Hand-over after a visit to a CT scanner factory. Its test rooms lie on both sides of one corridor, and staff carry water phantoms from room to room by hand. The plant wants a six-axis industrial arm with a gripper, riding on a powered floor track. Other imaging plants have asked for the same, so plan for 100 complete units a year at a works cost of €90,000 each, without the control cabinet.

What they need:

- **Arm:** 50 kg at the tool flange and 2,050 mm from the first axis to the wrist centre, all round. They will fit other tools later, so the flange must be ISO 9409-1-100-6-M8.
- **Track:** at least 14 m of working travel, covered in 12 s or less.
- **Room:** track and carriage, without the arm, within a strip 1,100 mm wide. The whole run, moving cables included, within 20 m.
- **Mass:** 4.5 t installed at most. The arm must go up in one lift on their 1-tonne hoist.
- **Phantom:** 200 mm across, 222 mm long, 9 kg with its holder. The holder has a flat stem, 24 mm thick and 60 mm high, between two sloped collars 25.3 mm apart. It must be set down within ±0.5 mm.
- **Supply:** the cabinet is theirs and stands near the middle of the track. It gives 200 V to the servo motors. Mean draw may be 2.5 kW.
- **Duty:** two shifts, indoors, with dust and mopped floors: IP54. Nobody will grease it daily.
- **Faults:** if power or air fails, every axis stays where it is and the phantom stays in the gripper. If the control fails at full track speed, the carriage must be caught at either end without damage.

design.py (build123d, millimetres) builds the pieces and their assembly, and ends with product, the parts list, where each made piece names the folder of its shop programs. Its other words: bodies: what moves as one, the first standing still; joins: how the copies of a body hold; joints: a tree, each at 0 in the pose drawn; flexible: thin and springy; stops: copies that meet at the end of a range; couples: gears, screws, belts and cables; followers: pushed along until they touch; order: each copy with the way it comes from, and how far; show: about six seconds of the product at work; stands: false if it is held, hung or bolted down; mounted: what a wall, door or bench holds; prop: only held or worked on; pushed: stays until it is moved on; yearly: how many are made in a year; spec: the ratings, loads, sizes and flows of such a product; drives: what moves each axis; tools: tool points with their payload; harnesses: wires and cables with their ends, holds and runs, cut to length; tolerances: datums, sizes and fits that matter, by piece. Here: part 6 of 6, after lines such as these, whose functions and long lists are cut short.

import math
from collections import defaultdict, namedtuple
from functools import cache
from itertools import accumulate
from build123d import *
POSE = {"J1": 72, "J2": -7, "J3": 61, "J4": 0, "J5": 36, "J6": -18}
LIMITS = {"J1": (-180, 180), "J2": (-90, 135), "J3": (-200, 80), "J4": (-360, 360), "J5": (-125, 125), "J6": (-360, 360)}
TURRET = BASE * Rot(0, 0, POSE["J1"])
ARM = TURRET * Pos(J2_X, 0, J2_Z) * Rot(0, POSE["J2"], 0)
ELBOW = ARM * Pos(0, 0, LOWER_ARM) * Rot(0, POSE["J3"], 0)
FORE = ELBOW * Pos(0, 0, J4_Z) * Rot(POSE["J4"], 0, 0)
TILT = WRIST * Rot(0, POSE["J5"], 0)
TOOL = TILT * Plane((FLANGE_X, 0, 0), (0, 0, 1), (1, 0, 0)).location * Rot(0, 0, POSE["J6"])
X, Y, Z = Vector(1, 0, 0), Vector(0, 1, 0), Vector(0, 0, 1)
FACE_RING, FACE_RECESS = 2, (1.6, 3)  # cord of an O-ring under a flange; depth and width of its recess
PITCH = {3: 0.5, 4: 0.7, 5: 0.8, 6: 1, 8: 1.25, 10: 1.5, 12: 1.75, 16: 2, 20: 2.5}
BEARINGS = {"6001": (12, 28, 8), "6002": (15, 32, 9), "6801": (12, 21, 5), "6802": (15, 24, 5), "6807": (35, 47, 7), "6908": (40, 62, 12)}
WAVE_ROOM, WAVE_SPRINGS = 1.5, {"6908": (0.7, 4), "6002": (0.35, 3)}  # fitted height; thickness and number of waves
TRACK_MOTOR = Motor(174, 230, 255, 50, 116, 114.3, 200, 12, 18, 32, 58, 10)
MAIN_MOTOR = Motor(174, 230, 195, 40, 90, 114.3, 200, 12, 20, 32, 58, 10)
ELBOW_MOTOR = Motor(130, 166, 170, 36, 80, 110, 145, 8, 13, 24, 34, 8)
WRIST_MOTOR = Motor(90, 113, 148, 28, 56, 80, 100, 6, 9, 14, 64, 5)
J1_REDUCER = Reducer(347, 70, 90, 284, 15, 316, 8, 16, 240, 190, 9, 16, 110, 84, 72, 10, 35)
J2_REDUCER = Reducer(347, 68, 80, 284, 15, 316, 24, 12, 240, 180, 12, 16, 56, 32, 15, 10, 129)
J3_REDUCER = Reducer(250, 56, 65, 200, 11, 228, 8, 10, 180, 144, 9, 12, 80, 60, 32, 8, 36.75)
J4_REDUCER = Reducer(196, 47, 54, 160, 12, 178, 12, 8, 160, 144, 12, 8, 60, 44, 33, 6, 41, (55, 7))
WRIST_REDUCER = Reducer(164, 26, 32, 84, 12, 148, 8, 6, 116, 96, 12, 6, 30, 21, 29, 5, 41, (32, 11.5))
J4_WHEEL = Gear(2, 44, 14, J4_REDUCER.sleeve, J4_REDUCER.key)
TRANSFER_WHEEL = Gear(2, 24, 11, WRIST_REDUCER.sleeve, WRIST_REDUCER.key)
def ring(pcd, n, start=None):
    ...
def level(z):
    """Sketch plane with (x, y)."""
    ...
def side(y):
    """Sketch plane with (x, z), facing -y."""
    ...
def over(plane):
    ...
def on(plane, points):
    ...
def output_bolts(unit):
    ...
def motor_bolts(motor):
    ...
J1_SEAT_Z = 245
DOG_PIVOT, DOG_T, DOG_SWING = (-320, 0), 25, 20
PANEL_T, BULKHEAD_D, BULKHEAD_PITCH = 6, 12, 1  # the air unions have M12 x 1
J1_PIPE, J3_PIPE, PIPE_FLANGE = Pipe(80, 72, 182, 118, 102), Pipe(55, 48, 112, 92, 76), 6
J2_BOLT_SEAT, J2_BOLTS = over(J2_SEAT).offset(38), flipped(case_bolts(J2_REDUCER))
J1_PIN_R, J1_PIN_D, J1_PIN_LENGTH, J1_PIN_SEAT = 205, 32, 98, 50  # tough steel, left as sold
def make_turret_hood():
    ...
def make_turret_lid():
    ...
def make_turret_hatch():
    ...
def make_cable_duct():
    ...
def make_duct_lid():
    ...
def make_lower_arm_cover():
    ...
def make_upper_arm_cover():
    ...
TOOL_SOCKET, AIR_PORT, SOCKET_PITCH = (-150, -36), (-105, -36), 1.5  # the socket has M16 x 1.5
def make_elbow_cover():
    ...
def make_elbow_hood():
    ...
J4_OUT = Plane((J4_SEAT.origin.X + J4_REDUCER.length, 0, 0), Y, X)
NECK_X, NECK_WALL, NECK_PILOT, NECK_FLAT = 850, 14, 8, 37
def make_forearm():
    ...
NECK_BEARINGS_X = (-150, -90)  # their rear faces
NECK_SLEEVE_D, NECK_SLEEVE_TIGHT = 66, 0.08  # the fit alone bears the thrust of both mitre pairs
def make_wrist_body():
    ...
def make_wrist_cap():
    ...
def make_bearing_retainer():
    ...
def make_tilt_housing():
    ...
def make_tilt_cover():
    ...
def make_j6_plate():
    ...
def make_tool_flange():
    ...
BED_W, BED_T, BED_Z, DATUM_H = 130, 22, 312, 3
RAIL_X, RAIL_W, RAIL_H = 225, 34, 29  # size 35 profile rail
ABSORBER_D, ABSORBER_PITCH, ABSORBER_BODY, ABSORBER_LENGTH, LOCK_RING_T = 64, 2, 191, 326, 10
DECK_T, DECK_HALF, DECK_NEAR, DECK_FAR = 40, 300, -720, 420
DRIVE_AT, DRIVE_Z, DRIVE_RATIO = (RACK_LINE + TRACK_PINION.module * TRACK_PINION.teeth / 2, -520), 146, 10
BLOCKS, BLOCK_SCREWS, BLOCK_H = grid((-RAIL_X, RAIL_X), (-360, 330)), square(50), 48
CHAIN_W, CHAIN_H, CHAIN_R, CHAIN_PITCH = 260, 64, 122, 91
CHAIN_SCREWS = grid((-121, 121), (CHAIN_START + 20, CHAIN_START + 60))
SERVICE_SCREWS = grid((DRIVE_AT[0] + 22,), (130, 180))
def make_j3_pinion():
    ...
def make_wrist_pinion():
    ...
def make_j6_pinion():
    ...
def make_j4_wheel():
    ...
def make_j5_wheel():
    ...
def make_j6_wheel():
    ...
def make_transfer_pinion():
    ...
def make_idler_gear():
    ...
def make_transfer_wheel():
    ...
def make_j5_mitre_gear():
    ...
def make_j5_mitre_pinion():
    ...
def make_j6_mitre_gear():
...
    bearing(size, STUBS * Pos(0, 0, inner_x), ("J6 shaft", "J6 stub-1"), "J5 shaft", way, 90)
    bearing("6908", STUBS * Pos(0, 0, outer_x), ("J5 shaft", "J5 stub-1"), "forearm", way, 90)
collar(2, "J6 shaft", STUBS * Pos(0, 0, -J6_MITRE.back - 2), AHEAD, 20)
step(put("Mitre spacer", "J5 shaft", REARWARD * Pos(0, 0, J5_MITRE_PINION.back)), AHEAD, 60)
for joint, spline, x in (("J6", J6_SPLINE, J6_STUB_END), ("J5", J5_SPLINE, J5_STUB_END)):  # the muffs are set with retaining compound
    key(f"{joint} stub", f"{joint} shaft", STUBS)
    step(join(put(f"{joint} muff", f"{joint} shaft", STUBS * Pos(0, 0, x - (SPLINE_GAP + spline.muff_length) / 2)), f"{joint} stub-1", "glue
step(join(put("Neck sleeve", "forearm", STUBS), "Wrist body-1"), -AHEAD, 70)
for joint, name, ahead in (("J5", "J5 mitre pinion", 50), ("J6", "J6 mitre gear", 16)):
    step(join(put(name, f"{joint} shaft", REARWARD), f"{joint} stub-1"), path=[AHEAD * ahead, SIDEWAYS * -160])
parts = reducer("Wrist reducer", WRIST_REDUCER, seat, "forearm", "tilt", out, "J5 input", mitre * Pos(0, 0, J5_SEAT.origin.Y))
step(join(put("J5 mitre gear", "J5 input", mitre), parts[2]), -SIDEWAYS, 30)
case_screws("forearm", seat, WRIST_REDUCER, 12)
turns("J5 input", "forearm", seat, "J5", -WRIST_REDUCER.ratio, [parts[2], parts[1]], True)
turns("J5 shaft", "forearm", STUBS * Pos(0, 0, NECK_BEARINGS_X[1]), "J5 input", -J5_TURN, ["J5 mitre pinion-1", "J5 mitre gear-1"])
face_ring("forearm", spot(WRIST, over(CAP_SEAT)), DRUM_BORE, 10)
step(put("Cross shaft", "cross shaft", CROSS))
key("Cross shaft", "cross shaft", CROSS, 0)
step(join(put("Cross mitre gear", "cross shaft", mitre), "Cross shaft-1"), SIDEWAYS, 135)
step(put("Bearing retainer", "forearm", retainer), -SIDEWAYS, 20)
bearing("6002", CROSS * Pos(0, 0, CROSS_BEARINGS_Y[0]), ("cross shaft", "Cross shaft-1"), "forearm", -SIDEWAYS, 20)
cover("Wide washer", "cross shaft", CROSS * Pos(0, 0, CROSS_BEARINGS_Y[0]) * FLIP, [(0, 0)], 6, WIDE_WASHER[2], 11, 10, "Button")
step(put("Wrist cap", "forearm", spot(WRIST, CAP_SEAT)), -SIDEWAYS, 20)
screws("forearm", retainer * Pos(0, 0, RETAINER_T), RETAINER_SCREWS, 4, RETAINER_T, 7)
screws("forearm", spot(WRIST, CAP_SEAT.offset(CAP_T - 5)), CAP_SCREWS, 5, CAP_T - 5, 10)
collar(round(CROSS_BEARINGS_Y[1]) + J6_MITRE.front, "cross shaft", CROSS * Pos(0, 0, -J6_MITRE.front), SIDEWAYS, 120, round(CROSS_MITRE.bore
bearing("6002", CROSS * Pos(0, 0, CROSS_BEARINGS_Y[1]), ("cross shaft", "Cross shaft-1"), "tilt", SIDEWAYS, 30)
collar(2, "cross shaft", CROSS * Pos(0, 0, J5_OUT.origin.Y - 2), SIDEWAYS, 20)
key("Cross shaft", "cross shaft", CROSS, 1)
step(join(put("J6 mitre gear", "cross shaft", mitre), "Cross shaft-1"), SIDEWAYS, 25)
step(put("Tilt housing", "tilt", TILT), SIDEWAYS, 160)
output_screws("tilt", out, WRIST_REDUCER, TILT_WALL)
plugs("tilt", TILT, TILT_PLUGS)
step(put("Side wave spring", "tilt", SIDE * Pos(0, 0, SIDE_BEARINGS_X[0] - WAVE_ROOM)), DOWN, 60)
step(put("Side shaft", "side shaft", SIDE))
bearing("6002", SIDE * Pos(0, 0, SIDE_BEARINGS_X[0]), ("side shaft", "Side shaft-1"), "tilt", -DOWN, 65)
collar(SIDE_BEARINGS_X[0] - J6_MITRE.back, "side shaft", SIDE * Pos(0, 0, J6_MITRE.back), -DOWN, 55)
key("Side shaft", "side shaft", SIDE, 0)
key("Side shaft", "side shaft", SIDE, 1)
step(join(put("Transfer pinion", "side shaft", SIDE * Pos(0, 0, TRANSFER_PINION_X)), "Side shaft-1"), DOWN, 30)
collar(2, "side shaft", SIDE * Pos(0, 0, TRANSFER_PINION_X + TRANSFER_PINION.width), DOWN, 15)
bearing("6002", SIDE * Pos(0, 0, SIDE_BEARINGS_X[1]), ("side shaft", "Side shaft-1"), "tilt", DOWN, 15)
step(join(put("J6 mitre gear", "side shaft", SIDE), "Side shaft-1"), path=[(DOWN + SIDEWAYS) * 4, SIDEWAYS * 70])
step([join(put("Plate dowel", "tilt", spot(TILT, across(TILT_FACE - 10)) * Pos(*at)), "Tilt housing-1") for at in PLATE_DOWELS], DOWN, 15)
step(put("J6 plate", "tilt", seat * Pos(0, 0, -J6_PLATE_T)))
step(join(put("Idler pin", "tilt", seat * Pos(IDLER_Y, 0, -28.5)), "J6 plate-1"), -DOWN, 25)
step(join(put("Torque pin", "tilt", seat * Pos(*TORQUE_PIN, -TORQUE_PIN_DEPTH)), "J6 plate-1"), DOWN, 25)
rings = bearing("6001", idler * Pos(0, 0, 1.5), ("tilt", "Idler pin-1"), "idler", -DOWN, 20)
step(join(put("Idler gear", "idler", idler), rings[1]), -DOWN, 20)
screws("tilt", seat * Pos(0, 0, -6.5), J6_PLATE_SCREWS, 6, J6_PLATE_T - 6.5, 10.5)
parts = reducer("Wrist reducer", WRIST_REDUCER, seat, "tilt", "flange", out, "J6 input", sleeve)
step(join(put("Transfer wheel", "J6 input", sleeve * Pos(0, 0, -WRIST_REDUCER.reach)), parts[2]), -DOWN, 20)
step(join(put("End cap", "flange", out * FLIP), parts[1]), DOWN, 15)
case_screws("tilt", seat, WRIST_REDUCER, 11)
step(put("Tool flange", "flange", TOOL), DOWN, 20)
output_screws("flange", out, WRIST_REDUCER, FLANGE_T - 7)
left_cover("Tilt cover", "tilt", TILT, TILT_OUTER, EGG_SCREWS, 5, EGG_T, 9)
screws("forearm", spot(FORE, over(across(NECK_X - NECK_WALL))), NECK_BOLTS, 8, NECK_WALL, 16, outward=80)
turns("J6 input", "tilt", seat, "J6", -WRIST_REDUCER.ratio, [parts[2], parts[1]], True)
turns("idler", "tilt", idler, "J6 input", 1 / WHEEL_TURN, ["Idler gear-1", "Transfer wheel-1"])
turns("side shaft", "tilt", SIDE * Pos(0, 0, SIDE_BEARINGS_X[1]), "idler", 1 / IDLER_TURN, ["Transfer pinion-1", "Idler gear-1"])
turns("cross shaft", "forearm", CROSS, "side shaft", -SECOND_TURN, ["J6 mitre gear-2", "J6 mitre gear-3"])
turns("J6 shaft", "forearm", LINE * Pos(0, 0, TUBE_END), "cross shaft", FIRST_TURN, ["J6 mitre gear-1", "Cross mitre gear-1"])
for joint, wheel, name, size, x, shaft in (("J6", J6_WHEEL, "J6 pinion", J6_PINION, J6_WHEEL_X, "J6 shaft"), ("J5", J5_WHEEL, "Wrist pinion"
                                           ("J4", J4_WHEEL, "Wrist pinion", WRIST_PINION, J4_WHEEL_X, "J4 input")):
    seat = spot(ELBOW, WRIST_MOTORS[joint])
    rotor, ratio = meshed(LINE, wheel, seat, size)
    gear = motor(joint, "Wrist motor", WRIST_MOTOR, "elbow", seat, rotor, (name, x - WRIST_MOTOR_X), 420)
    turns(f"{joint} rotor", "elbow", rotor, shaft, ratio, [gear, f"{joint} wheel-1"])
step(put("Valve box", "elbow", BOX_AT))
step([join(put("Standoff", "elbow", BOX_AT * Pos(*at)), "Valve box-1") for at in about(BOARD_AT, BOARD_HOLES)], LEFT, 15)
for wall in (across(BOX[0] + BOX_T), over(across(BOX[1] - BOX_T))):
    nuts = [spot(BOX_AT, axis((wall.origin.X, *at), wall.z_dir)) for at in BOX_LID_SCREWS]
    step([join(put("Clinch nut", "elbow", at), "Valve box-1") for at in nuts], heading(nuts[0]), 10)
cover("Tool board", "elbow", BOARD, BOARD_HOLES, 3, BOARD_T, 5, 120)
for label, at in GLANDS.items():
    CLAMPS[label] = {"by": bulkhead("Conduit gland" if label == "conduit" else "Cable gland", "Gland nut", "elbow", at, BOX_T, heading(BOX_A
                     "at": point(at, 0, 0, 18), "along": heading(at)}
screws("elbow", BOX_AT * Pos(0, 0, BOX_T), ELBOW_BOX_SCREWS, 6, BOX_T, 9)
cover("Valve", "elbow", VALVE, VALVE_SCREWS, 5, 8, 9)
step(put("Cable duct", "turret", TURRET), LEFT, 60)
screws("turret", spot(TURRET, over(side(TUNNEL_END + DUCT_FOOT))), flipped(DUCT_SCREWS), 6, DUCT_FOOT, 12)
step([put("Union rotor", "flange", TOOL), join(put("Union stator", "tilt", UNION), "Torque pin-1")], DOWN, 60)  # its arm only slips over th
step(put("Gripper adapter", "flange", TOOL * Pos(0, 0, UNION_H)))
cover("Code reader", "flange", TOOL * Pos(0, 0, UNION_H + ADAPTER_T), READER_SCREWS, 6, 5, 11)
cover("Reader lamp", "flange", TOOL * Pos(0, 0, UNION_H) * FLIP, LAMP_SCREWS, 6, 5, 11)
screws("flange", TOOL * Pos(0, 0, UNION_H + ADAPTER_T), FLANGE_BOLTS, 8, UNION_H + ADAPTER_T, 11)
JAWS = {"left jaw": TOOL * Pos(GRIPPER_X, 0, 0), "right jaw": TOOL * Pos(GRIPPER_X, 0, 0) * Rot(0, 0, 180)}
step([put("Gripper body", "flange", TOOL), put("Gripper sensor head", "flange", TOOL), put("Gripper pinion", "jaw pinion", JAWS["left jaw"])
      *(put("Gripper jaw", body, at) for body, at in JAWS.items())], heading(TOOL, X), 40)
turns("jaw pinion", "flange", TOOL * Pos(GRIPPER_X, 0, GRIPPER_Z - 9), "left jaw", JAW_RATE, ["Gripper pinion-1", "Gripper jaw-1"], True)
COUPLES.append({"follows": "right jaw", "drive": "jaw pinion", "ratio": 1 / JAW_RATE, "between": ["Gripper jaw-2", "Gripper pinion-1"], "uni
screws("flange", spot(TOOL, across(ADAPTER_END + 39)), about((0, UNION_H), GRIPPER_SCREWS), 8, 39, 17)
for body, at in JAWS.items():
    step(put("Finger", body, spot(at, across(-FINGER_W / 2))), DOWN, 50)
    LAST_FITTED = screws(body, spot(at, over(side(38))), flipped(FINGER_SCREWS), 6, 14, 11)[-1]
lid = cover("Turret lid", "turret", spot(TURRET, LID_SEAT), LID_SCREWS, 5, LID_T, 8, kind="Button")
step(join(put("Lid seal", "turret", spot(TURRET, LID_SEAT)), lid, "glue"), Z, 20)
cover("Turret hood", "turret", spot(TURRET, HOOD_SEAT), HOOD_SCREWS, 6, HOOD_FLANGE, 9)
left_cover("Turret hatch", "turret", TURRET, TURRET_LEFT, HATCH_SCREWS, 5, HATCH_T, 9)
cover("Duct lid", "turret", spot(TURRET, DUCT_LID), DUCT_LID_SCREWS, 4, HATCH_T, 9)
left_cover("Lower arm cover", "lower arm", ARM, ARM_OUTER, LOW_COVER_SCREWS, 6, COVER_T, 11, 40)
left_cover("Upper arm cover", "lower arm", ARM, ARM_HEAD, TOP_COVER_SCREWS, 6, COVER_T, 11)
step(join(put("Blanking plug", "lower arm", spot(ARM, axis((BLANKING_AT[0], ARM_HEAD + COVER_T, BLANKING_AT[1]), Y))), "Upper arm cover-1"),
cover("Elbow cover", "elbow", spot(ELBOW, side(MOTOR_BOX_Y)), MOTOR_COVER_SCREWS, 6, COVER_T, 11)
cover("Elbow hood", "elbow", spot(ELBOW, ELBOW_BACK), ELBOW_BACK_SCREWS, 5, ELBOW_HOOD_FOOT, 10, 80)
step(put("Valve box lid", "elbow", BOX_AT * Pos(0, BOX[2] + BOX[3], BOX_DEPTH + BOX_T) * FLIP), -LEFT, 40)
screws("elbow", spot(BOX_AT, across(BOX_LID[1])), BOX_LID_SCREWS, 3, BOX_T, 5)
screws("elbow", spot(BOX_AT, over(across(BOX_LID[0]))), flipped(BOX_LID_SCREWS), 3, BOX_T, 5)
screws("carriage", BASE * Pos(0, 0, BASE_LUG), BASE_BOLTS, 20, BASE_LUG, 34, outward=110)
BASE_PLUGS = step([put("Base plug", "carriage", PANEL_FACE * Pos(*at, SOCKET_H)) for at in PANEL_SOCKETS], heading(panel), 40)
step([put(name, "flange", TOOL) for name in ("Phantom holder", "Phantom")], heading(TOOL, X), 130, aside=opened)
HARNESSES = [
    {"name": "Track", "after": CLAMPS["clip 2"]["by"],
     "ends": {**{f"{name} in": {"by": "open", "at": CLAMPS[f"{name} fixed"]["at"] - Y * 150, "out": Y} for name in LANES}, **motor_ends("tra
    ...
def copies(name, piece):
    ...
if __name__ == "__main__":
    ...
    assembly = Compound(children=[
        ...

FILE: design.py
        *copies("Elbow motor stator", make_motor_stator(ELBOW_MOTOR)),  # Elbow motor stator
        *copies("Elbow motor rotor", make_motor_rotor(ELBOW_MOTOR)),  # Elbow motor rotor
        *copies("Elbow motor winding", make_motor_ring(ELBOW_MOTOR, "winding")),  # Elbow motor winding
        *copies("Elbow motor brake", make_motor_ring(ELBOW_MOTOR, "brake")),  # Elbow motor brake
        *copies("Elbow motor bearing", make_motor_ring(ELBOW_MOTOR, "front bearing")),  # Elbow motor bearing
        *copies("Elbow motor pulse coder", make_pulse_coder(ELBOW_MOTOR)),  # Elbow motor pulse coder
        *copies("J3 pinion", make_j3_pinion()),  # J3 pinion
        *copies("Cable eye", make_cable_eye()),  # Cable eye
        *copies("Tool socket", make_bulkhead(*PANEL_SOCKET)),  # Tool socket
        *copies("Bearing 6801 inner ring", make_bearing("6801", True)),  # Bearing 6801 inner ring
        *copies("Bearing 6801 outer ring", make_bearing("6801", False)),  # Bearing 6801 outer ring
        *copies("J6 shaft", make_j6_shaft()),  # J6 shaft
        *copies("J5 shaft", make_j5_shaft()),  # J5 shaft
        *copies("Seal sleeve", make_seal_sleeve()),  # Seal sleeve
        *copies("Bearing 6802 inner ring", make_bearing("6802", True)),  # Bearing 6802 inner ring
        *copies("Bearing 6802 outer ring", make_bearing("6802", False)),  # Bearing 6802 outer ring
        *copies("Bearing 6807 inner ring", make_bearing("6807", True)),  # Bearing 6807 inner ring
        *copies("Bearing 6807 outer ring", make_bearing("6807", False)),  # Bearing 6807 outer ring
        *copies("Key", make_key()),  # Key
        *copies("Collar 34x34", make_collar(34, 34)),  # Collar 34x34
        *copies("Collar 14x30", make_collar(14, 30)),  # Collar 14x30
        *copies("Collar 15x2", make_collar(15, 2)),  # Collar 15x2
        *copies("J5 wheel", make_j5_wheel()),  # J5 wheel
        *copies("J6 wheel", make_j6_wheel()),  # J6 wheel
        *copies("J4 reducer case", make_reducer_case(J4_REDUCER)),  # J4 reducer case
        *copies("J4 reducer output", make_reducer_output(J4_REDUCER)),  # J4 reducer output
        *copies("J4 reducer input", make_reducer_input(J4_REDUCER, J4_WHEEL.width)),  # J4 reducer input
        *copies("J4 reducer main bearing", make_main_bearing(J4_REDUCER)),  # J4 reducer main bearing
        *copies("O-ring 155", make_o_ring(J4_REDUCER)),  # O-ring 155
        *copies("J4 wheel", make_j4_wheel()),  # J4 wheel
        *copies("J4 oil seal", make_oil_seal(J4_SEAL)),  # J4 oil seal
        *copies("Forearm", make_forearm()),  # Forearm
        *copies("Conduit rest", make_conduit_rest()),  # Conduit rest
        *copies("Conduit strap", make_conduit_strap()),  # Conduit strap
        *copies("Wrist body", make_wrist_body()),  # Wrist body
        *copies("J5 stub", make_j5_stub()),  # J5 stub
        *copies("J6 stub", make_j6_stub()),  # J6 stub
        *copies("J5 muff", make_j5_muff()),  # J5 muff
        *copies("J6 muff", make_j6_muff()),  # J6 muff
        *copies("Neck sleeve", make_neck_sleeve()),  # Neck sleeve
        *copies("Neck wave spring", make_wave_spring("6908")),  # Neck wave spring
        *copies("J5 mitre pinion", make_j5_mitre_pinion()),  # J5 mitre pinion
        *copies("Bearing 6002 inner ring", make_bearing("6002", True)),  # Bearing 6002 inner ring
        *copies("Bearing 6002 outer ring", make_bearing("6002", False)),  # Bearing 6002 outer ring
        *copies("Bearing 6908 inner ring", make_bearing("6908", True)),  # Bearing 6908 inner ring
        *copies("Bearing 6908 outer ring", make_bearing("6908", False)),  # Bearing 6908 outer ring
        *copies("Mitre spacer", make_mitre_spacer()),  # Mitre spacer
        *copies("J5 mitre gear", make_j5_mitre_gear()),  # J5 mitre gear
        *copies("J6 mitre gear", make_j6_mitre_gear()),  # J6 mitre gear
        *copies("Cross mitre gear", make_cross_mitre_gear()),  # Cross mitre gear
        *copies("Wrist reducer case", make_reducer_case(WRIST_REDUCER)),  # Wrist reducer case
        *copies("Wrist reducer output", make_reducer_output(WRIST_REDUCER)),  # Wrist reducer output
        *copies("Wrist reducer input", make_reducer_input(WRIST_REDUCER, TRANSFER_WHEEL.width)),  # Wrist reducer input
        *copies("Wrist reducer main bearing", make_main_bearing(WRIST_REDUCER)),  # Wrist reducer main bearing
        *copies("O-ring 79", make_o_ring(WRIST_REDUCER)),  # O-ring 79
        *copies("Flange O-ring 136", make_face_ring(FACE_RINGS["Flange O-ring 136"])),  # Flange O-ring 136
        *copies("Cross shaft", make_cross_shaft()),  # Cross shaft
        *copies("Bearing 6001 inner ring", make_bearing("6001", True)),  # Bearing 6001 inner ring
        *copies("Bearing 6001 outer ring", make_bearing("6001", False)),  # Bearing 6001 outer ring
        *copies("Wrist cap", make_wrist_cap()),  # Wrist cap
        *copies("Bearing retainer", make_bearing_retainer()),  # Bearing retainer
        *copies("Collar 16x91", make_collar(16, 91)),  # Collar 16x91
        *copies("Tilt housing", make_tilt_housing()),  # Tilt housing
        *copies("Side shaft", make_side_shaft()),  # Side shaft
        *copies("Side wave spring", make_wave_spring("6002")),  # Side wave spring
        *copies("Collar 15x36", make_collar(15, 36)),  # Collar 15x36
        *copies("Transfer pinion", make_transfer_pinion()),  # Transfer pinion
        *copies("Plate dowel", make_dowel(6, 20)),  # Plate dowel
        *copies("J6 plate", make_j6_plate()),  # J6 plate
        *copies("Idler pin", make_dowel(12, 28)),  # Idler pin
        *copies("Torque pin", make_dowel(8, 22)),  # Torque pin
        *copies("Idler gear", make_idler_gear()),  # Idler gear
        *copies("Transfer wheel", make_transfer_wheel()),  # Transfer wheel
        *copies("End cap", make_end_cap()),  # End cap
        *copies("Tool flange", make_tool_flange()),  # Tool flange
        *copies("Flange O-ring 80", make_face_ring(FACE_RINGS["Flange O-ring 80"])),  # Flange O-ring 80
        *copies("Wrist motor stator", make_motor_stator(WRIST_MOTOR)),  # Wrist motor stator
        *copies("Wrist motor rotor", make_motor_rotor(WRIST_MOTOR)),  # Wrist motor rotor
        *copies("Wrist motor winding", make_motor_ring(WRIST_MOTOR, "winding")),  # Wrist motor winding

        *copies("Wrist motor brake", make_motor_ring(WRIST_MOTOR, "brake")),  # Wrist motor brake
        *copies("Wrist motor bearing", make_motor_ring(WRIST_MOTOR, "front bearing")),  # Wrist motor bearing
        *copies("Wrist motor pulse coder", make_pulse_coder(WRIST_MOTOR)),  # Wrist motor pulse coder
        *copies("J6 pinion", make_j6_pinion()),  # J6 pinion
        *copies("Wrist pinion", make_wrist_pinion()),  # Wrist pinion
        *copies("Valve box", make_valve_box()),  # Valve box
        *copies("Standoff", make_standoff()),  # Standoff
        *copies("Clinch nut", make_clinch_nut(3, CLINCH_HOLE, 6.3, 1.5)),  # Clinch nut
        *copies("Tool board", make_tool_board()),  # Tool board
        *copies("Conduit gland", make_bulkhead(*CONDUIT_GLAND, CONDUIT_D)),  # Conduit gland
        *copies("Gland nut", make_nut(PORT_D, 30, 4)),  # Gland nut
        *copies("Cable gland", make_bulkhead(*CABLE_GLAND)),  # Cable gland
        *copies("Gland insert", make_gland_insert()),  # Gland insert
        *copies("Valve", make_valve()),  # Valve
        *copies("Cable duct", make_cable_duct()),  # Cable duct
        *copies("Union rotor", make_union_rotor()),  # Union rotor
        *copies("Union stator", make_union_stator()),  # Union stator
        *copies("Gripper adapter", make_gripper_adapter()),  # Gripper adapter
        *copies("Code reader", make_code_reader()),  # Code reader
        *copies("Reader lamp", make_reader_lamp()),  # Reader lamp
        *copies("Gripper body", make_gripper_body()),  # Gripper body
        *copies("Gripper sensor head", make_gripper_sensor_head()),  # Gripper sensor head
        *copies("Gripper pinion", make_gripper_pinion()),  # Gripper pinion
        *copies("Gripper jaw", make_gripper_jaw()),  # Gripper jaw
        *copies("Finger", make_finger()),  # Finger
        *copies("Turret lid", make_turret_lid()),  # Turret lid
        *copies("Lid seal", make_lid_seal()),  # Lid seal
        *copies("Blanking plug", make_blanking_plug()),  # Blanking plug
        *copies("Turret hood", make_turret_hood()),  # Turret hood
        *copies("Turret hatch", make_turret_hatch()),  # Turret hatch
        *copies("Duct lid", make_duct_lid()),  # Duct lid
        *copies("Lower arm cover", make_lower_arm_cover()),  # Lower arm cover
        *copies("Upper arm cover", make_upper_arm_cover()),  # Upper arm cover
        *copies("Tilt cover", make_tilt_cover()),  # Tilt cover
        *copies("Elbow cover", make_elbow_cover()),  # Elbow cover
        *copies("Elbow hood", make_elbow_hood()),  # Elbow hood
        *copies("Valve box lid", make_valve_box_lid()),  # Valve box lid
        *copies("Phantom holder", make_phantom_holder()),  # Phantom holder
        *copies("Phantom", make_phantom()),  # Phantom
        *copies("Button screw M5x12", make_button_screw(5, 12)),  # Button screw M5x12
        *copies("Button screw M6x10", make_button_screw(6, 10)),  # Button screw M6x10
        *copies("Button screw M6x12", make_button_screw(6, 12)),  # Button screw M6x12
        *copies("Cap screw M3x6", make_cap_screw(3, 6)),  # Cap screw M3x6
        *copies("Cap screw M4x8", make_cap_screw(4, 8)),  # Cap screw M4x8
        *copies("Cap screw M4x10", make_cap_screw(4, 10)),  # Cap screw M4x10
        *copies("Cap screw M4x12", make_cap_screw(4, 12)),  # Cap screw M4x12
        *copies("Cap screw M5x12", make_cap_screw(5, 12)),  # Cap screw M5x12
        *copies("Cap screw M5x16", make_cap_screw(5, 16)),  # Cap screw M5x16
        *copies("Cap screw M5x20", make_cap_screw(5, 20)),  # Cap screw M5x20
        *copies("Cap screw M6x10", make_cap_screw(6, 10)),  # Cap screw M6x10
        *copies("Cap screw M6x12", make_cap_screw(6, 12)),  # Cap screw M6x12
        *copies("Cap screw M6x16", make_cap_screw(6, 16)),  # Cap screw M6x16
        *copies("Cap screw M6x20", make_cap_screw(6, 20)),  # Cap screw M6x20
        *copies("Cap screw M6x25", make_cap_screw(6, 25)),  # Cap screw M6x25
        *copies("Cap screw M6x30", make_cap_screw(6, 30)),  # Cap screw M6x30
        *copies("Cap screw M6x40", make_cap_screw(6, 40)),  # Cap screw M6x40
        *copies("Cap screw M6x60", make_cap_screw(6, 60)),  # Cap screw M6x60
        *copies("Cap screw M6x70", make_cap_screw(6, 70)),  # Cap screw M6x70
        *copies("Cap screw M6x80", make_cap_screw(6, 80)),  # Cap screw M6x80
        *copies("Cap screw M8x12", make_cap_screw(8, 12)),  # Cap screw M8x12
        *copies("Cap screw M8x16", make_cap_screw(8, 16)),  # Cap screw M8x16
        *copies("Cap screw M8x20", make_cap_screw(8, 20)),  # Cap screw M8x20
        *copies("Cap screw M8x25", make_cap_screw(8, 25)),  # Cap screw M8x25
        *copies("Cap screw M8x30", make_cap_screw(8, 30)),  # Cap screw M8x30
        *copies("Cap screw M8x35", make_cap_screw(8, 35)),  # Cap screw M8x35
        *copies("Cap screw M8x40", make_cap_screw(8, 40)),  # Cap screw M8x40
        *copies("Cap screw M8x50", make_cap_screw(8, 50)),  # Cap screw M8x50
        *copies("Cap screw M8x55", make_cap_screw(8, 55)),  # Cap screw M8x55
        *copies("Cap screw M8x65", make_cap_screw(8, 65)),  # Cap screw M8x65
        *copies("Cap screw M8x75", make_cap_screw(8, 75)),  # Cap screw M8x75
        *copies("Cap screw M10x25", make_cap_screw(10, 25)),  # Cap screw M10x25
        *copies("Cap screw M10x35", make_cap_screw(10, 35)),  # Cap screw M10x35
        *copies("Cap screw M10x65", make_cap_screw(10, 65)),  # Cap screw M10x65
        *copies("Cap screw M12x30", make_cap_screw(12, 30)),  # Cap screw M12x30
        *copies("Cap screw M12x35", make_cap_screw(12, 35)),  # Cap screw M12x35
        *copies("Cap screw M12x45", make_cap_screw(12, 45)),  # Cap screw M12x45
        *copies("Cap screw M12x60", make_cap_screw(12, 60)),  # Cap screw M12x60
        *copies("Cap screw M16x40", make_cap_screw(16, 40)),  # Cap screw M16x40
        *copies("Cap screw M16x55", make_cap_screw(16, 55)),  # Cap screw M16x55
        *copies("Cap screw M16x75", make_cap_screw(16, 75)),  # Cap screw M16x75
        *copies("Cap screw M20x65", make_cap_screw(20, 65)),  # Cap screw M20x65
    ])

YELLOW, BLACK, DARK, GREY = "#e3cf1e paint", "#1b1b1f paint", "#33363d paint", "#c9ced9 paint"
IRON, A356, S235, DC01, GEAR_STEEL = "cast iron", "aluminium A356", "mild steel S235", "steel DC01", "case-hardening steel 16MnCr5"


def made(material, finish, *names):
    return {name: {"folder": name.lower().replace(" ", "_"), "material": material, "finish": finish} for name in names}


def unit(bought, parts):
    """parts: name: (material, finish, grams, threads ...)"""
    return {name: {"bought": bought, "material": material, "finish": finish, "grams": grams, **({"threads": threads} if threads else {})}
            for name, (material, finish, grams, *threads) in parts.items()}


def threads(plane, at, m, depth, male=False, pitch=None):
    return [{"male": male, "d": m, "pitch": pitch or PITCH[m], "from": p, "to": p - plane.z_dir * depth} for p in on(plane, at)]


def stud(m, length, pitch=None):
    return threads(Plane.XY, [(0, 0)], m, length, True, pitch)[0]


def motor_unit(name, rating, kg, *shaft_threads):
    return unit(f"AC servo motor 200 V {rating}, absolute encoder", {
        f"{name} stator": ("aluminium", BLACK, 300 * kg), f"{name} winding": ("copper", "copper", 330 * kg), f"{name} rotor": ("steel", "steel", 280 * kg, *shaft_threads),
        f"{name} brake": ("steel", "zinc steel", 50 * kg), f"{name} bearing": ("steel", "steel", 10 * kg), f"{name} pulse coder": ("PBT-GF30", "#b3202c plastic", 20 * kg)})


def reducer_unit(name, size, rating, kg, pipe=None):
    face = level(size.length)
    return unit(f"cycloidal reducer with main bearings and seals, {rating}, {size.ratio}:1", {
        f"{name} case": ("steel", BLACK, 385 * kg, *(threads(over(Plane.XY), J2_BOLTS, size.m, 26) if size is J2_REDUCER else ())),
        f"{name} output": ("steel", "blackened steel", 530 * kg, *threads(face, output_bolts(size), size.out_m, 2 * size.out_m), *(threads(face, ring(pipe.pcd, 4), 5, 10) if pipe else ())),
        f"{name} main bearing": ("steel", "steel", 60 * kg), f"{name} input": ("steel", "steel", 25 * kg)})


def hinge(name, on_body, moves, frame, way):
    return {"name": name, "type": "hinge", "on": on_body, "moves": moves, "at": frame.position, "axis": heading(frame, way), "range": [v - POSE[name] for v in LIMITS[name]]}


def drive(joint, rated, peak, speed, **more):
    return {"joint": joint, "by": MOTORS[joint][0][:2], "rated": rated, "peak": peak, "speed": speed, "brake": True, **more}


product = {
    "name": "Six-axis industrial robot arm on a floor track",
    "yearly": 100,
    "pieces": {
        **made(S235, YELLOW, "Track beam", "Cross member", "Track foot", "Nut strip", "Fishplate", "End stop"),
        **made(S235, DARK, "Rail bed", "Carriage", "Apron", "Tow plate", "Connector plate", "Dog plate"),
        **made(DC01, DARK, "Track cover", "Chain trough", "Pinion guard"),
        **made(S235, "zinc steel", "Service plate", "Limit flag", "Mesh setter", "Bearing retainer", "Chain comb"),
        **made("acetal (POM)", "black plastic", "Chain ramp"),
        **made(IRON, BLACK, "Base"),
        **made("ductile iron", YELLOW, "Turret", "Lower arm"),
        **made("structural steel S355", DARK, "Crush ring"),
        **made(A356, YELLOW, "Turret hood", "Cable duct", "Elbow housing", "Elbow hood", "Forearm", "Wrist body", "Tilt housing"),
        **made("aluminium 5052-H32", YELLOW, "Turret lid", "Turret hatch", "Duct lid", "Lower arm cover", "Upper arm cover", "Elbow cover", "Tilt cover"),
        **made("aluminium 6061-T6", YELLOW, "J6 plate"),
        **made("aluminium 6061-T6", BLACK, "Wrist cap", "Gripper adapter"),
        **made(GEAR_STEEL, "steel", "J1 pinion", "J1 centre gear", "J3 pinion", "J3 centre gear", "Wrist pinion", "J6 pinion", "J4 wheel", "J5 wheel", "J6 wheel",
               "Transfer pinion", "Idler gear", "Transfer wheel", "Seal sleeve"),
        **made("alloy steel 42CrMo4", "steel", "J5 shaft", "J6 shaft", "J5 stub", "J6 stub", "J5 muff", "J6 muff", "Cross shaft", "Side shaft"),
        **made("aluminium 6061-T6", "aluminium", "Neck sleeve"),
        **made("steel C45", "steel", "J1 cable pipe", "J3 cable pipe", "Mitre spacer"),
        **made("steel C45", "blackened steel", "Tool flange", "Finger"),
        **made("alloy steel 42CrMo4", "blackened steel", "Stop dog", "J1 stop pin"),
        **made(DC01, GREY, "Valve box", "Valve box lid"),
        **made("FR4", "green plastic", "Tool board"),
        **{name: {"bought": size, "finish": "blackened steel"} for name, size in SCREWS.items()},
        **{name: {"bought": size} for name, size in (("Lock nut M20", "ISO4032 M20"), ("Clinch nut", "CLINCH M3"), ("Grease plug", "ISO4026 M8x8"), ("Plate dowel", "ISO2338 6x20"),
                                                     ("Standoff", "STANDOFF M3x8"), ("Idler pin", "ISO2338 12x28"), ("Torque pin", "ISO2338 8x22"), ("Datum pin", "ISO2338 8x24"),
                                                     ("Nut M6", "ISO4032 M6"), ("Nut M8", "ISO4032 M8"), ("Clinch nut M5", "CLINCH M5"), ("Dog washer", "ISO7089 M20"))},
        **{f"Bearing {size} {part} ring": {"bought": f"BEARING {size}"} for size in ("6002", "6801", "6802") for part in ("inner", "outer")},
        # Both of the idler's rings are pressed, which takes up its wider play.
        **unit("ball bearing 6001-2RS C4, 12 x 28 x 8", {"Bearing 6001 inner ring": ("steel", "steel", 6), "Bearing 6001 outer ring": ("steel", "steel", 16)}),
        **unit("ball bearing 6807-2RS, 35 x 47 x 7", {"Bearing 6807 inner ring": ("steel", "steel", 9), "Bearing 6807 outer ring": ("steel", "steel", 20)}),
        **unit("ball bearing 6908-2RS, 40 x 62 x 12", {"Bearing 6908 inner ring": ("steel", "steel", 35), "Bearing 6908 outer ring": ("steel", "steel", 80)}),
        **motor_unit("Track motor", "4 kW, 22 N m, 3000 rpm, brake 35 N m", 33),
        **motor_unit("Main motor", "5.5 kW, 30 N m, 4000 rpm, brake 35 N m", 24, *threads(level(MAIN_MOTOR.reach), [(0, 0)], 8, 20)),
        **motor_unit("Elbow motor", "2.7 kW, 12 N m, 4000 rpm, brake 18 N m", 12),
        **motor_unit("Wrist motor", "1 kW, 4 N m, 4000 rpm, brake 6 N m", 5),
        **reducer_unit("J1 reducer", J1_REDUCER, "hollow, RV-200C class, 1960 N m", 56, J1_PIPE),
        **reducer_unit("J2 reducer", J2_REDUCER, "RV-320E class, 3136 N m", 45),
        **reducer_unit("J3 reducer", J3_REDUCER, "hollow, RV-120C class, 1176 N m", 20, J3_PIPE),
        **reducer_unit("J4 reducer", J4_REDUCER, "hollow, RV-42C class, 412 N m", 9),
        **reducer_unit("Wrist reducer", WRIST_REDUCER, "hollow, flat, 265 N m", 4),
        **unit("right-angle planetary gearbox 10:1, 650 N m", {
            "Gearbox housing": ("cast iron", BLACK, 30000, *threads(over(GEARBOX_IN), motor_bolts(TRACK_MOTOR), 12, 26), *threads(side(-75), [(x - DRIVE_AT[0], z) for x, z in SERVICE_SCREWS], 8, 16)),
            "Gearbox output": ("steel", "steel", 5000, *threads(over(level(PINION_Z)), [(0, 0)], 8, 20)), "Gearbox input": ("steel", "steel", 2500)}),
        **unit("hardened rack and pinion set, 10 mm pitch, 30 teeth, with a felt oiling pinion on its axle", {
            "Rack": ("steel", "steel", 10000), "Rack end": ("steel", "steel", 5000), "Track pinion": ("steel", "blackened steel", 1300),
            "Felt pinion": ("felt", "grey plastic", 30), "Felt axle": ("steel", "steel", 85, *threads(Plane.XY, [(0, 0)], 10, DECK_T, True))}),
        **unit("profile rail guide size 35, blocks oiled from above", {
            "Rail": ("steel", "steel", 11100), "Rail end": ("steel", "steel", 5550), "Rail block": ("steel", "steel", 1300, *threads(level(BLOCK_H), BLOCK_SCREWS, 8, 12))}),
        **unit("hydraulic shock absorber M64 x 2, 100 mm stroke, 3400 J", {
            "Shock absorber": ("steel", "blackened steel", 3700, *threads(level(ABSORBER_BODY), [(0, 0)], ABSORBER_D, ABSORBER_BODY, True, ABSORBER_PITCH))}),
        **unit("lock ring M64 x 2", {"Lock ring": ("steel", "blackened steel", 100, *threads(level(LOCK_RING_T), [(0, 0)], ABSORBER_D, LOCK_RING_T, pitch=ABSORBER_PITCH))}),
        **unit("inductive safety limit switch 24 V, 8 mm range, two outputs that open at a flag", {"Limit switch": ("PBT-GF30", "black plastic", 40)}),
        **unit("lipped glide bar for energy chains, UHMW-PE", {"Glide bar": ("HDPE", "grey plastic", 770)}),
        **unit("fixed-end bracket for the energy chain", {"Chain anchor": ("steel", "zinc steel", 600)}),
        **unit("levelling foot M20, 104 mm pad", {"Levelling foot": ("steel", "blackened steel", 1900, *threads(level(150), [(0, 0)], 20, 104, True))}),
        **unit("energy chain 224 x 52 inside, R122, gliding, with its moving-end bracket", {"Energy chain": ("PA6-GF30", "#4a4e5c plastic", 34000, *threads(level(CHAIN_R + CHAIN_H / 2), CHAIN_SCREWS, 8, 16))}),
        **unit("polyurethane buffer 50 x 45 with steel foot", {"Track buffer": ("TPU", "black rubber", 130)}),
        **unit("stop buffer 50 x 26, a polyurethane ring 10 thick on a spigoted steel bush", {"Stop buffer": ("TPU", "black rubber", 125)}),
        **unit("radial shaft seal 80 x 100 x 10", {"J1 oil seal": ("rubber NBR", "black rubber", 45)}),
        **unit("radial shaft seal 55 x 72 x 8", {"J3 oil seal": ("rubber NBR", "black rubber", 22)}),
        **{name: part for name in AT if name.startswith("O-ring") for part in unit(f"{name} x {O_RING} NBR", {name: ("rubber NBR", "black rubber", int(name[7:]) // 35)}).values()},
        **unit("serrated lock washer DIN 6798 A 6.4", {"Earth lock washer": ("steel", "zinc steel", 0.35)}),
        **unit("radial shaft seal 42 x 55 x 7", {"J4 oil seal": ("rubber NBR", "black rubber", 10)}),
        **unit("rubber-covered sealing end cap 32 x 7", {"End cap": ("rubber NBR", "black rubber", 6)}),
        **{name: {"bought": f"ORING {d:g}x{FACE_RING}"} for name, d in FACE_RINGS.items()},
        **{name: {"bought": f"ground spacer collar {name[7:]}", "material": "steel", "finish": "steel"} for name in AT if name.startswith("Collar")},
        **unit("shaft end washer 9 x 48 x 4", {"Shaft end washer": ("steel", "blackened steel", 55)}),
        **unit("wide washer ISO 7093, 6.4 x 18 x 1.6", {"Wide washer": ("steel", "zinc steel", 2.8)}),
        **unit("expanding sealing plug 6 x 6, painted over", {"Sealing plug": ("steel", YELLOW, 1.3)}),
        **unit("grease nipple M8", {"Grease nipple": ("steel", "zinc steel", 7, stud(8, 6))}),
        **unit("hardened mitre gear, module 2.5, 28 teeth, keyed bore 30", {"J5 mitre gear": ("steel", "steel", 270)}),
        **unit("hardened mitre gear with hub, module 2.5, 28 teeth, keyed bore 40", {"J5 mitre pinion": ("steel", "steel", 360)}),
        **unit("hardened mitre gear, lapped in pairs, module 2, 20 teeth, keyed bore 15", {"J6 mitre gear": ("steel", "steel", 65)}),
        **unit("hardened mitre gear, lapped in pairs, module 2, 20 teeth, keyed bore 16", {"Cross mitre gear": ("steel", "steel", 63)}),
        **unit("parallel key DIN 6885 B 5 x 5 x 12", {"Key": ("steel", "steel", 2.4)}),

        **{name: part for name, size in (("Hose clip", HOSE_CLIP), ("Oil clip", OIL_CLIP), ("Twin oil clip", TWIN_OIL_CLIP), ("Deck clamp", DECK_CLAMP),
                                         ("Guide ring", GUIDE_RING), ("Small cable clamp", SMALL_CLAMP), ("Large cable clamp", LARGE_CLAMP),
                                         ("Small base clamp", SMALL_BASE_CLAMP), ("Large base clamp", LARGE_BASE_CLAMP))
           for part in unit(f"hinged cable clamp {size.bore} mm on a pillar", {name: ("PA6-GF30", "black plastic", 30)}).values()},
        **unit("hinged cable eye on a pillar", {"Cable eye": ("PA6-GF30", "black plastic", 40)}),
        **unit("swivelling conduit clip on a band clamp 120 mm", {"Conduit strap": ("stainless steel 304", "steel", 90)}),
        **unit("slide block for a conduit", {"Conduit rest": ("PA6", "black plastic", 48)}),
        **unit("heavy-duty connector, size 16B, with lever, modules and a cable entry frame of eight grommets", {"Base socket": ("aluminium A380", "grey paint", 290), "Base plug": ("aluminium A380", "grey paint", 380)}),
        **unit("shoulder screw ISO 7379 20 x 30", {"Dog pivot": ("steel", "blackened steel", 180, stud(16, 22))}),
        **unit("locating pin DIN 6321 B, 16 mm", {"Locating pin": ("steel", "steel", 36)}),
        **unit("diamond locating pin DIN 6321 C, 16 mm", {"Diamond pin": ("steel", "steel", 27)}),
        **{name: {"bought": f"wave spring for a {BEARINGS[size][1]} mm bearing, 2.5 high when free, {newtons} N at {WAVE_ROOM}", "material": "spring steel", "finish": "blackened steel", "flexible": True}
           for name, size, newtons in (("Neck wave spring", "6908", 125), ("Side wave spring", "6002", 50))},
        **unit("sponge rubber strip 6 x 4", {"Lid seal": ("foam", "black rubber", 3)}),
        **unit("rubber blanking plug 16", {"Blanking plug": ("rubber NBR", "black rubber", 3)}),
        **unit("battery box with four C cells, 6 V, for the pulse coders", {"Battery box": ("ABS", "black plastic", 380)}),
        **unit("bulkhead push-in union for 6 mm hose", {"Air union": ("brass", "nickel", 25, stud(BULKHEAD_D, AIR_UNION[-1], BULKHEAD_PITCH))}),
        **unit("thin nut M12 x 1", {"Union nut": ("brass", "nickel", 8, *threads(level(6), [(0, 0)], BULKHEAD_D, 6, pitch=BULKHEAD_PITCH))}),
        **unit("M12 panel socket, 8 pins", {"Tool socket": ("brass", "nickel", 30, stud(16, PANEL_SOCKET[-1], SOCKET_PITCH))}),
        **unit("cable gland M25 with an insert of four holes for 5 to 7 mm, spare ones plugged", {
            "Cable gland": ("PA6", "black plastic", 20, stud(PORT_D, CABLE_GLAND[-1], 1.5)), "Gland insert": ("rubber NBR", "black rubber", 2)}),
        **unit("swivelling conduit gland M25", {"Conduit gland": ("PA6", "black plastic", 28, stud(PORT_D, CONDUIT_GLAND[-1], 1.5))}),
        **unit("gland lock nut M25 x 1.5", {"Gland nut": ("brass", "nickel", 10, *threads(level(4), [(0, 0)], PORT_D, 4, pitch=1.5))}),
        **unit("5/2 double solenoid valve 24 V 1 W on its sub-base", {"Valve": ("aluminium", "aluminium", 420)}),
        **unit("air filter regulator G1/4 with gauge", {"Air regulator": ("aluminium", "aluminium", 450), "Pressure gauge": ("steel", "white paint", 150)}),
        **unit("air-driven single-shot oil pump with 1 litre tank and 3/2 solenoid valve 24 V 2 W", {
            "Oil pump": ("aluminium", "aluminium", 2300), "Oil tank": ("PC", "#4b4f4c plastic", 900), "Pump valve": ("aluminium", "aluminium", 160)}),
        **unit("oil metering manifold", {"Oil manifold": ("brass", "nickel", 350)}),
        **unit("rotary union for ISO 9409-1-100, two air passages and a slip ring of six tracks", {
            "Union rotor": ("aluminium", BLACK, 1400), "Union stator": ("aluminium", BLACK, 800)}),
        **unit("pneumatic parallel gripper, cylinder bore 40, with a closing spring that keeps 300 N without air, jaws synchronised by rack and pinion, with two position sensors", {
            "Gripper body": ("aluminium", "aluminium", 1100), "Gripper sensor head": ("PA6", "black plastic", 120), "Gripper jaw": ("steel", "blackened steel", 150),
            "Gripper pinion": ("steel", "steel", 5)}),
        **unit("code reader 24 V 3 W with a terminated RS-485 port", {"Code reader": ("aluminium", BLACK, 280)}),
        **unit("LED spot lamp 24 V 2 W", {"Reader lamp": ("aluminium", "aluminium", 140)}),
        **{name: {**part, "prop": True} for name, part in unit("CT water phantom on its holder", {
            "Phantom": ("acrylic", "#23598c plastic", 7500), "Phantom holder": ("aluminium", "aluminium", 1600)}).items()},
    },
    "bodies": dict(BODIES),
    "joins": JOINS,
    # Only their fits hold these two.
    "tolerances": {"J1 stop pin": {"features": [{"at": [J1_PIN_D / 2, 0, J1_PIN_LENGTH - J1_PIN_SEAT / 2], "size": [0, 0.025]}]},
                   "Neck sleeve": {"features": [{"at": [(NECK_SLEEVE_D + NECK_SLEEVE_TIGHT) / 2, 0, NECK_BEARINGS_X[0] - NECK_PILOT], "size": "h7"}]}},
    "joints": [
        {"name": "track", "type": "slide", "on": "track", "moves": "carriage", "at": [0, 0, BED_Z + RAIL_H], "axis": Y, "range": TRAVEL},
        hinge("J1", "carriage", "turret", TURRET * Pos(0, 0, J1_SEAT_Z), Z), hinge("J2", "turret", "lower arm", ARM, Y), hinge("J3", "lower arm", "elbow", ELBOW, Y),
        hinge("J4", "elbow", "forearm", FORE * Pos(J4_OUT.origin), X), hinge("J5", "forearm", "tilt", TILT, Y), hinge("J6", "tilt", "flange", TOOL, Z),
        *({"name": body, "type": "slide", "on": "flange", "moves": body, "at": point(at, 0, 25, GRIPPER_Z), "axis": heading(at, Y), "range": [0, JAW_STROKE]} for body, at in JAWS.items()),
        {"name": "dog", "type": "hinge", "on": "carriage", "moves": "dog", "at": point(DOG, 0, 0, DOG_T / 2), "axis": Z, "range": [-DOG_SWING, DOG_SWING]},
        *JOINTS],
    "stops": [{"joint": "track", "at": TRAVEL[0], "between": ["Track buffer-1", "Shock absorber-1"]}, {"joint": "track", "at": TRAVEL[1], "between": ["Track buffer-2", "Shock absorber-2"]},
              *({"joint": "dog", "at": way * DOG_SWING, "between": ["Stop dog-1", copy]} for way, copy in zip((-1, 1), CRUSH_RINGS)),
              {"joint": "left jaw", "at": 0, "between": ["Finger-1", "Phantom holder-1"]}, {"joint": "left jaw", "at": JAW_STROKE, "between": ["Gripper jaw-1", "Gripper body-1"]}],
    "followers": [{"joint": "dog", "between": ["Stop dog-1", "J1 stop pin-1"], "pushed": True}],
    "couples": COUPLES,
    # Rated is the motor's torque times the ratio and 0.75 to 0.87, or the reducer's rating if that is less.
    "drives": [drive("track", 4000, 11000, 1500), drive("J1", 1960, 4900, 175), drive("J2", 3136, 7800, 175), drive("J3", 1120, 2940, 175),
               drive("J4", 270, 680, 250), drive("J5", 260, 660, 250, **{"with": "J4"}), drive("J6", 190, 570, 355, **{"with": "J5"}),
               {"joint": "left jaw", "by": ["Gripper body-1", "Gripper jaw-1"], "rated": 600, "peak": 700, "speed": 60}],
    # The payload is the flange's; the gripper is sized for the 9 kg phantom, which it holds by notch and collars.
    "tools": [{"on": "Tool flange-1", "at": TOOL.position, "payload_kg": 50}],
    # Each foot is held by an M12 anchor, which belongs to the floor and isn't drawn
    "stands": False,
    "mounted": [copy for copy in BODIES["track"] if copy.startswith("Levelling foot")],
    "harnesses": HARNESSES,
    "order": ORDER,
    "show": [{"move": {"J2": -8, "J3": -32, "J5": 40}, "seconds": 1},
             {"move": {"track": 1800, "J1": -70, "J6": 90}, "seconds": 1.6},
             {"move": {"J1": -162, "J2": 45, "J3": -60, "J4": 60, "J5": -65, "J6": -40}, "seconds": 1.5},
             {"move": {"track": 0, "J1": 0, "J2": 0, "J3": 0, "J4": 0, "J5": 0, "J6": 0}, "seconds": 2.2}],
    "spec": {"grams": 560000 + 3350000, "volts": 200, "watts": 2500, "ip": 54},
}
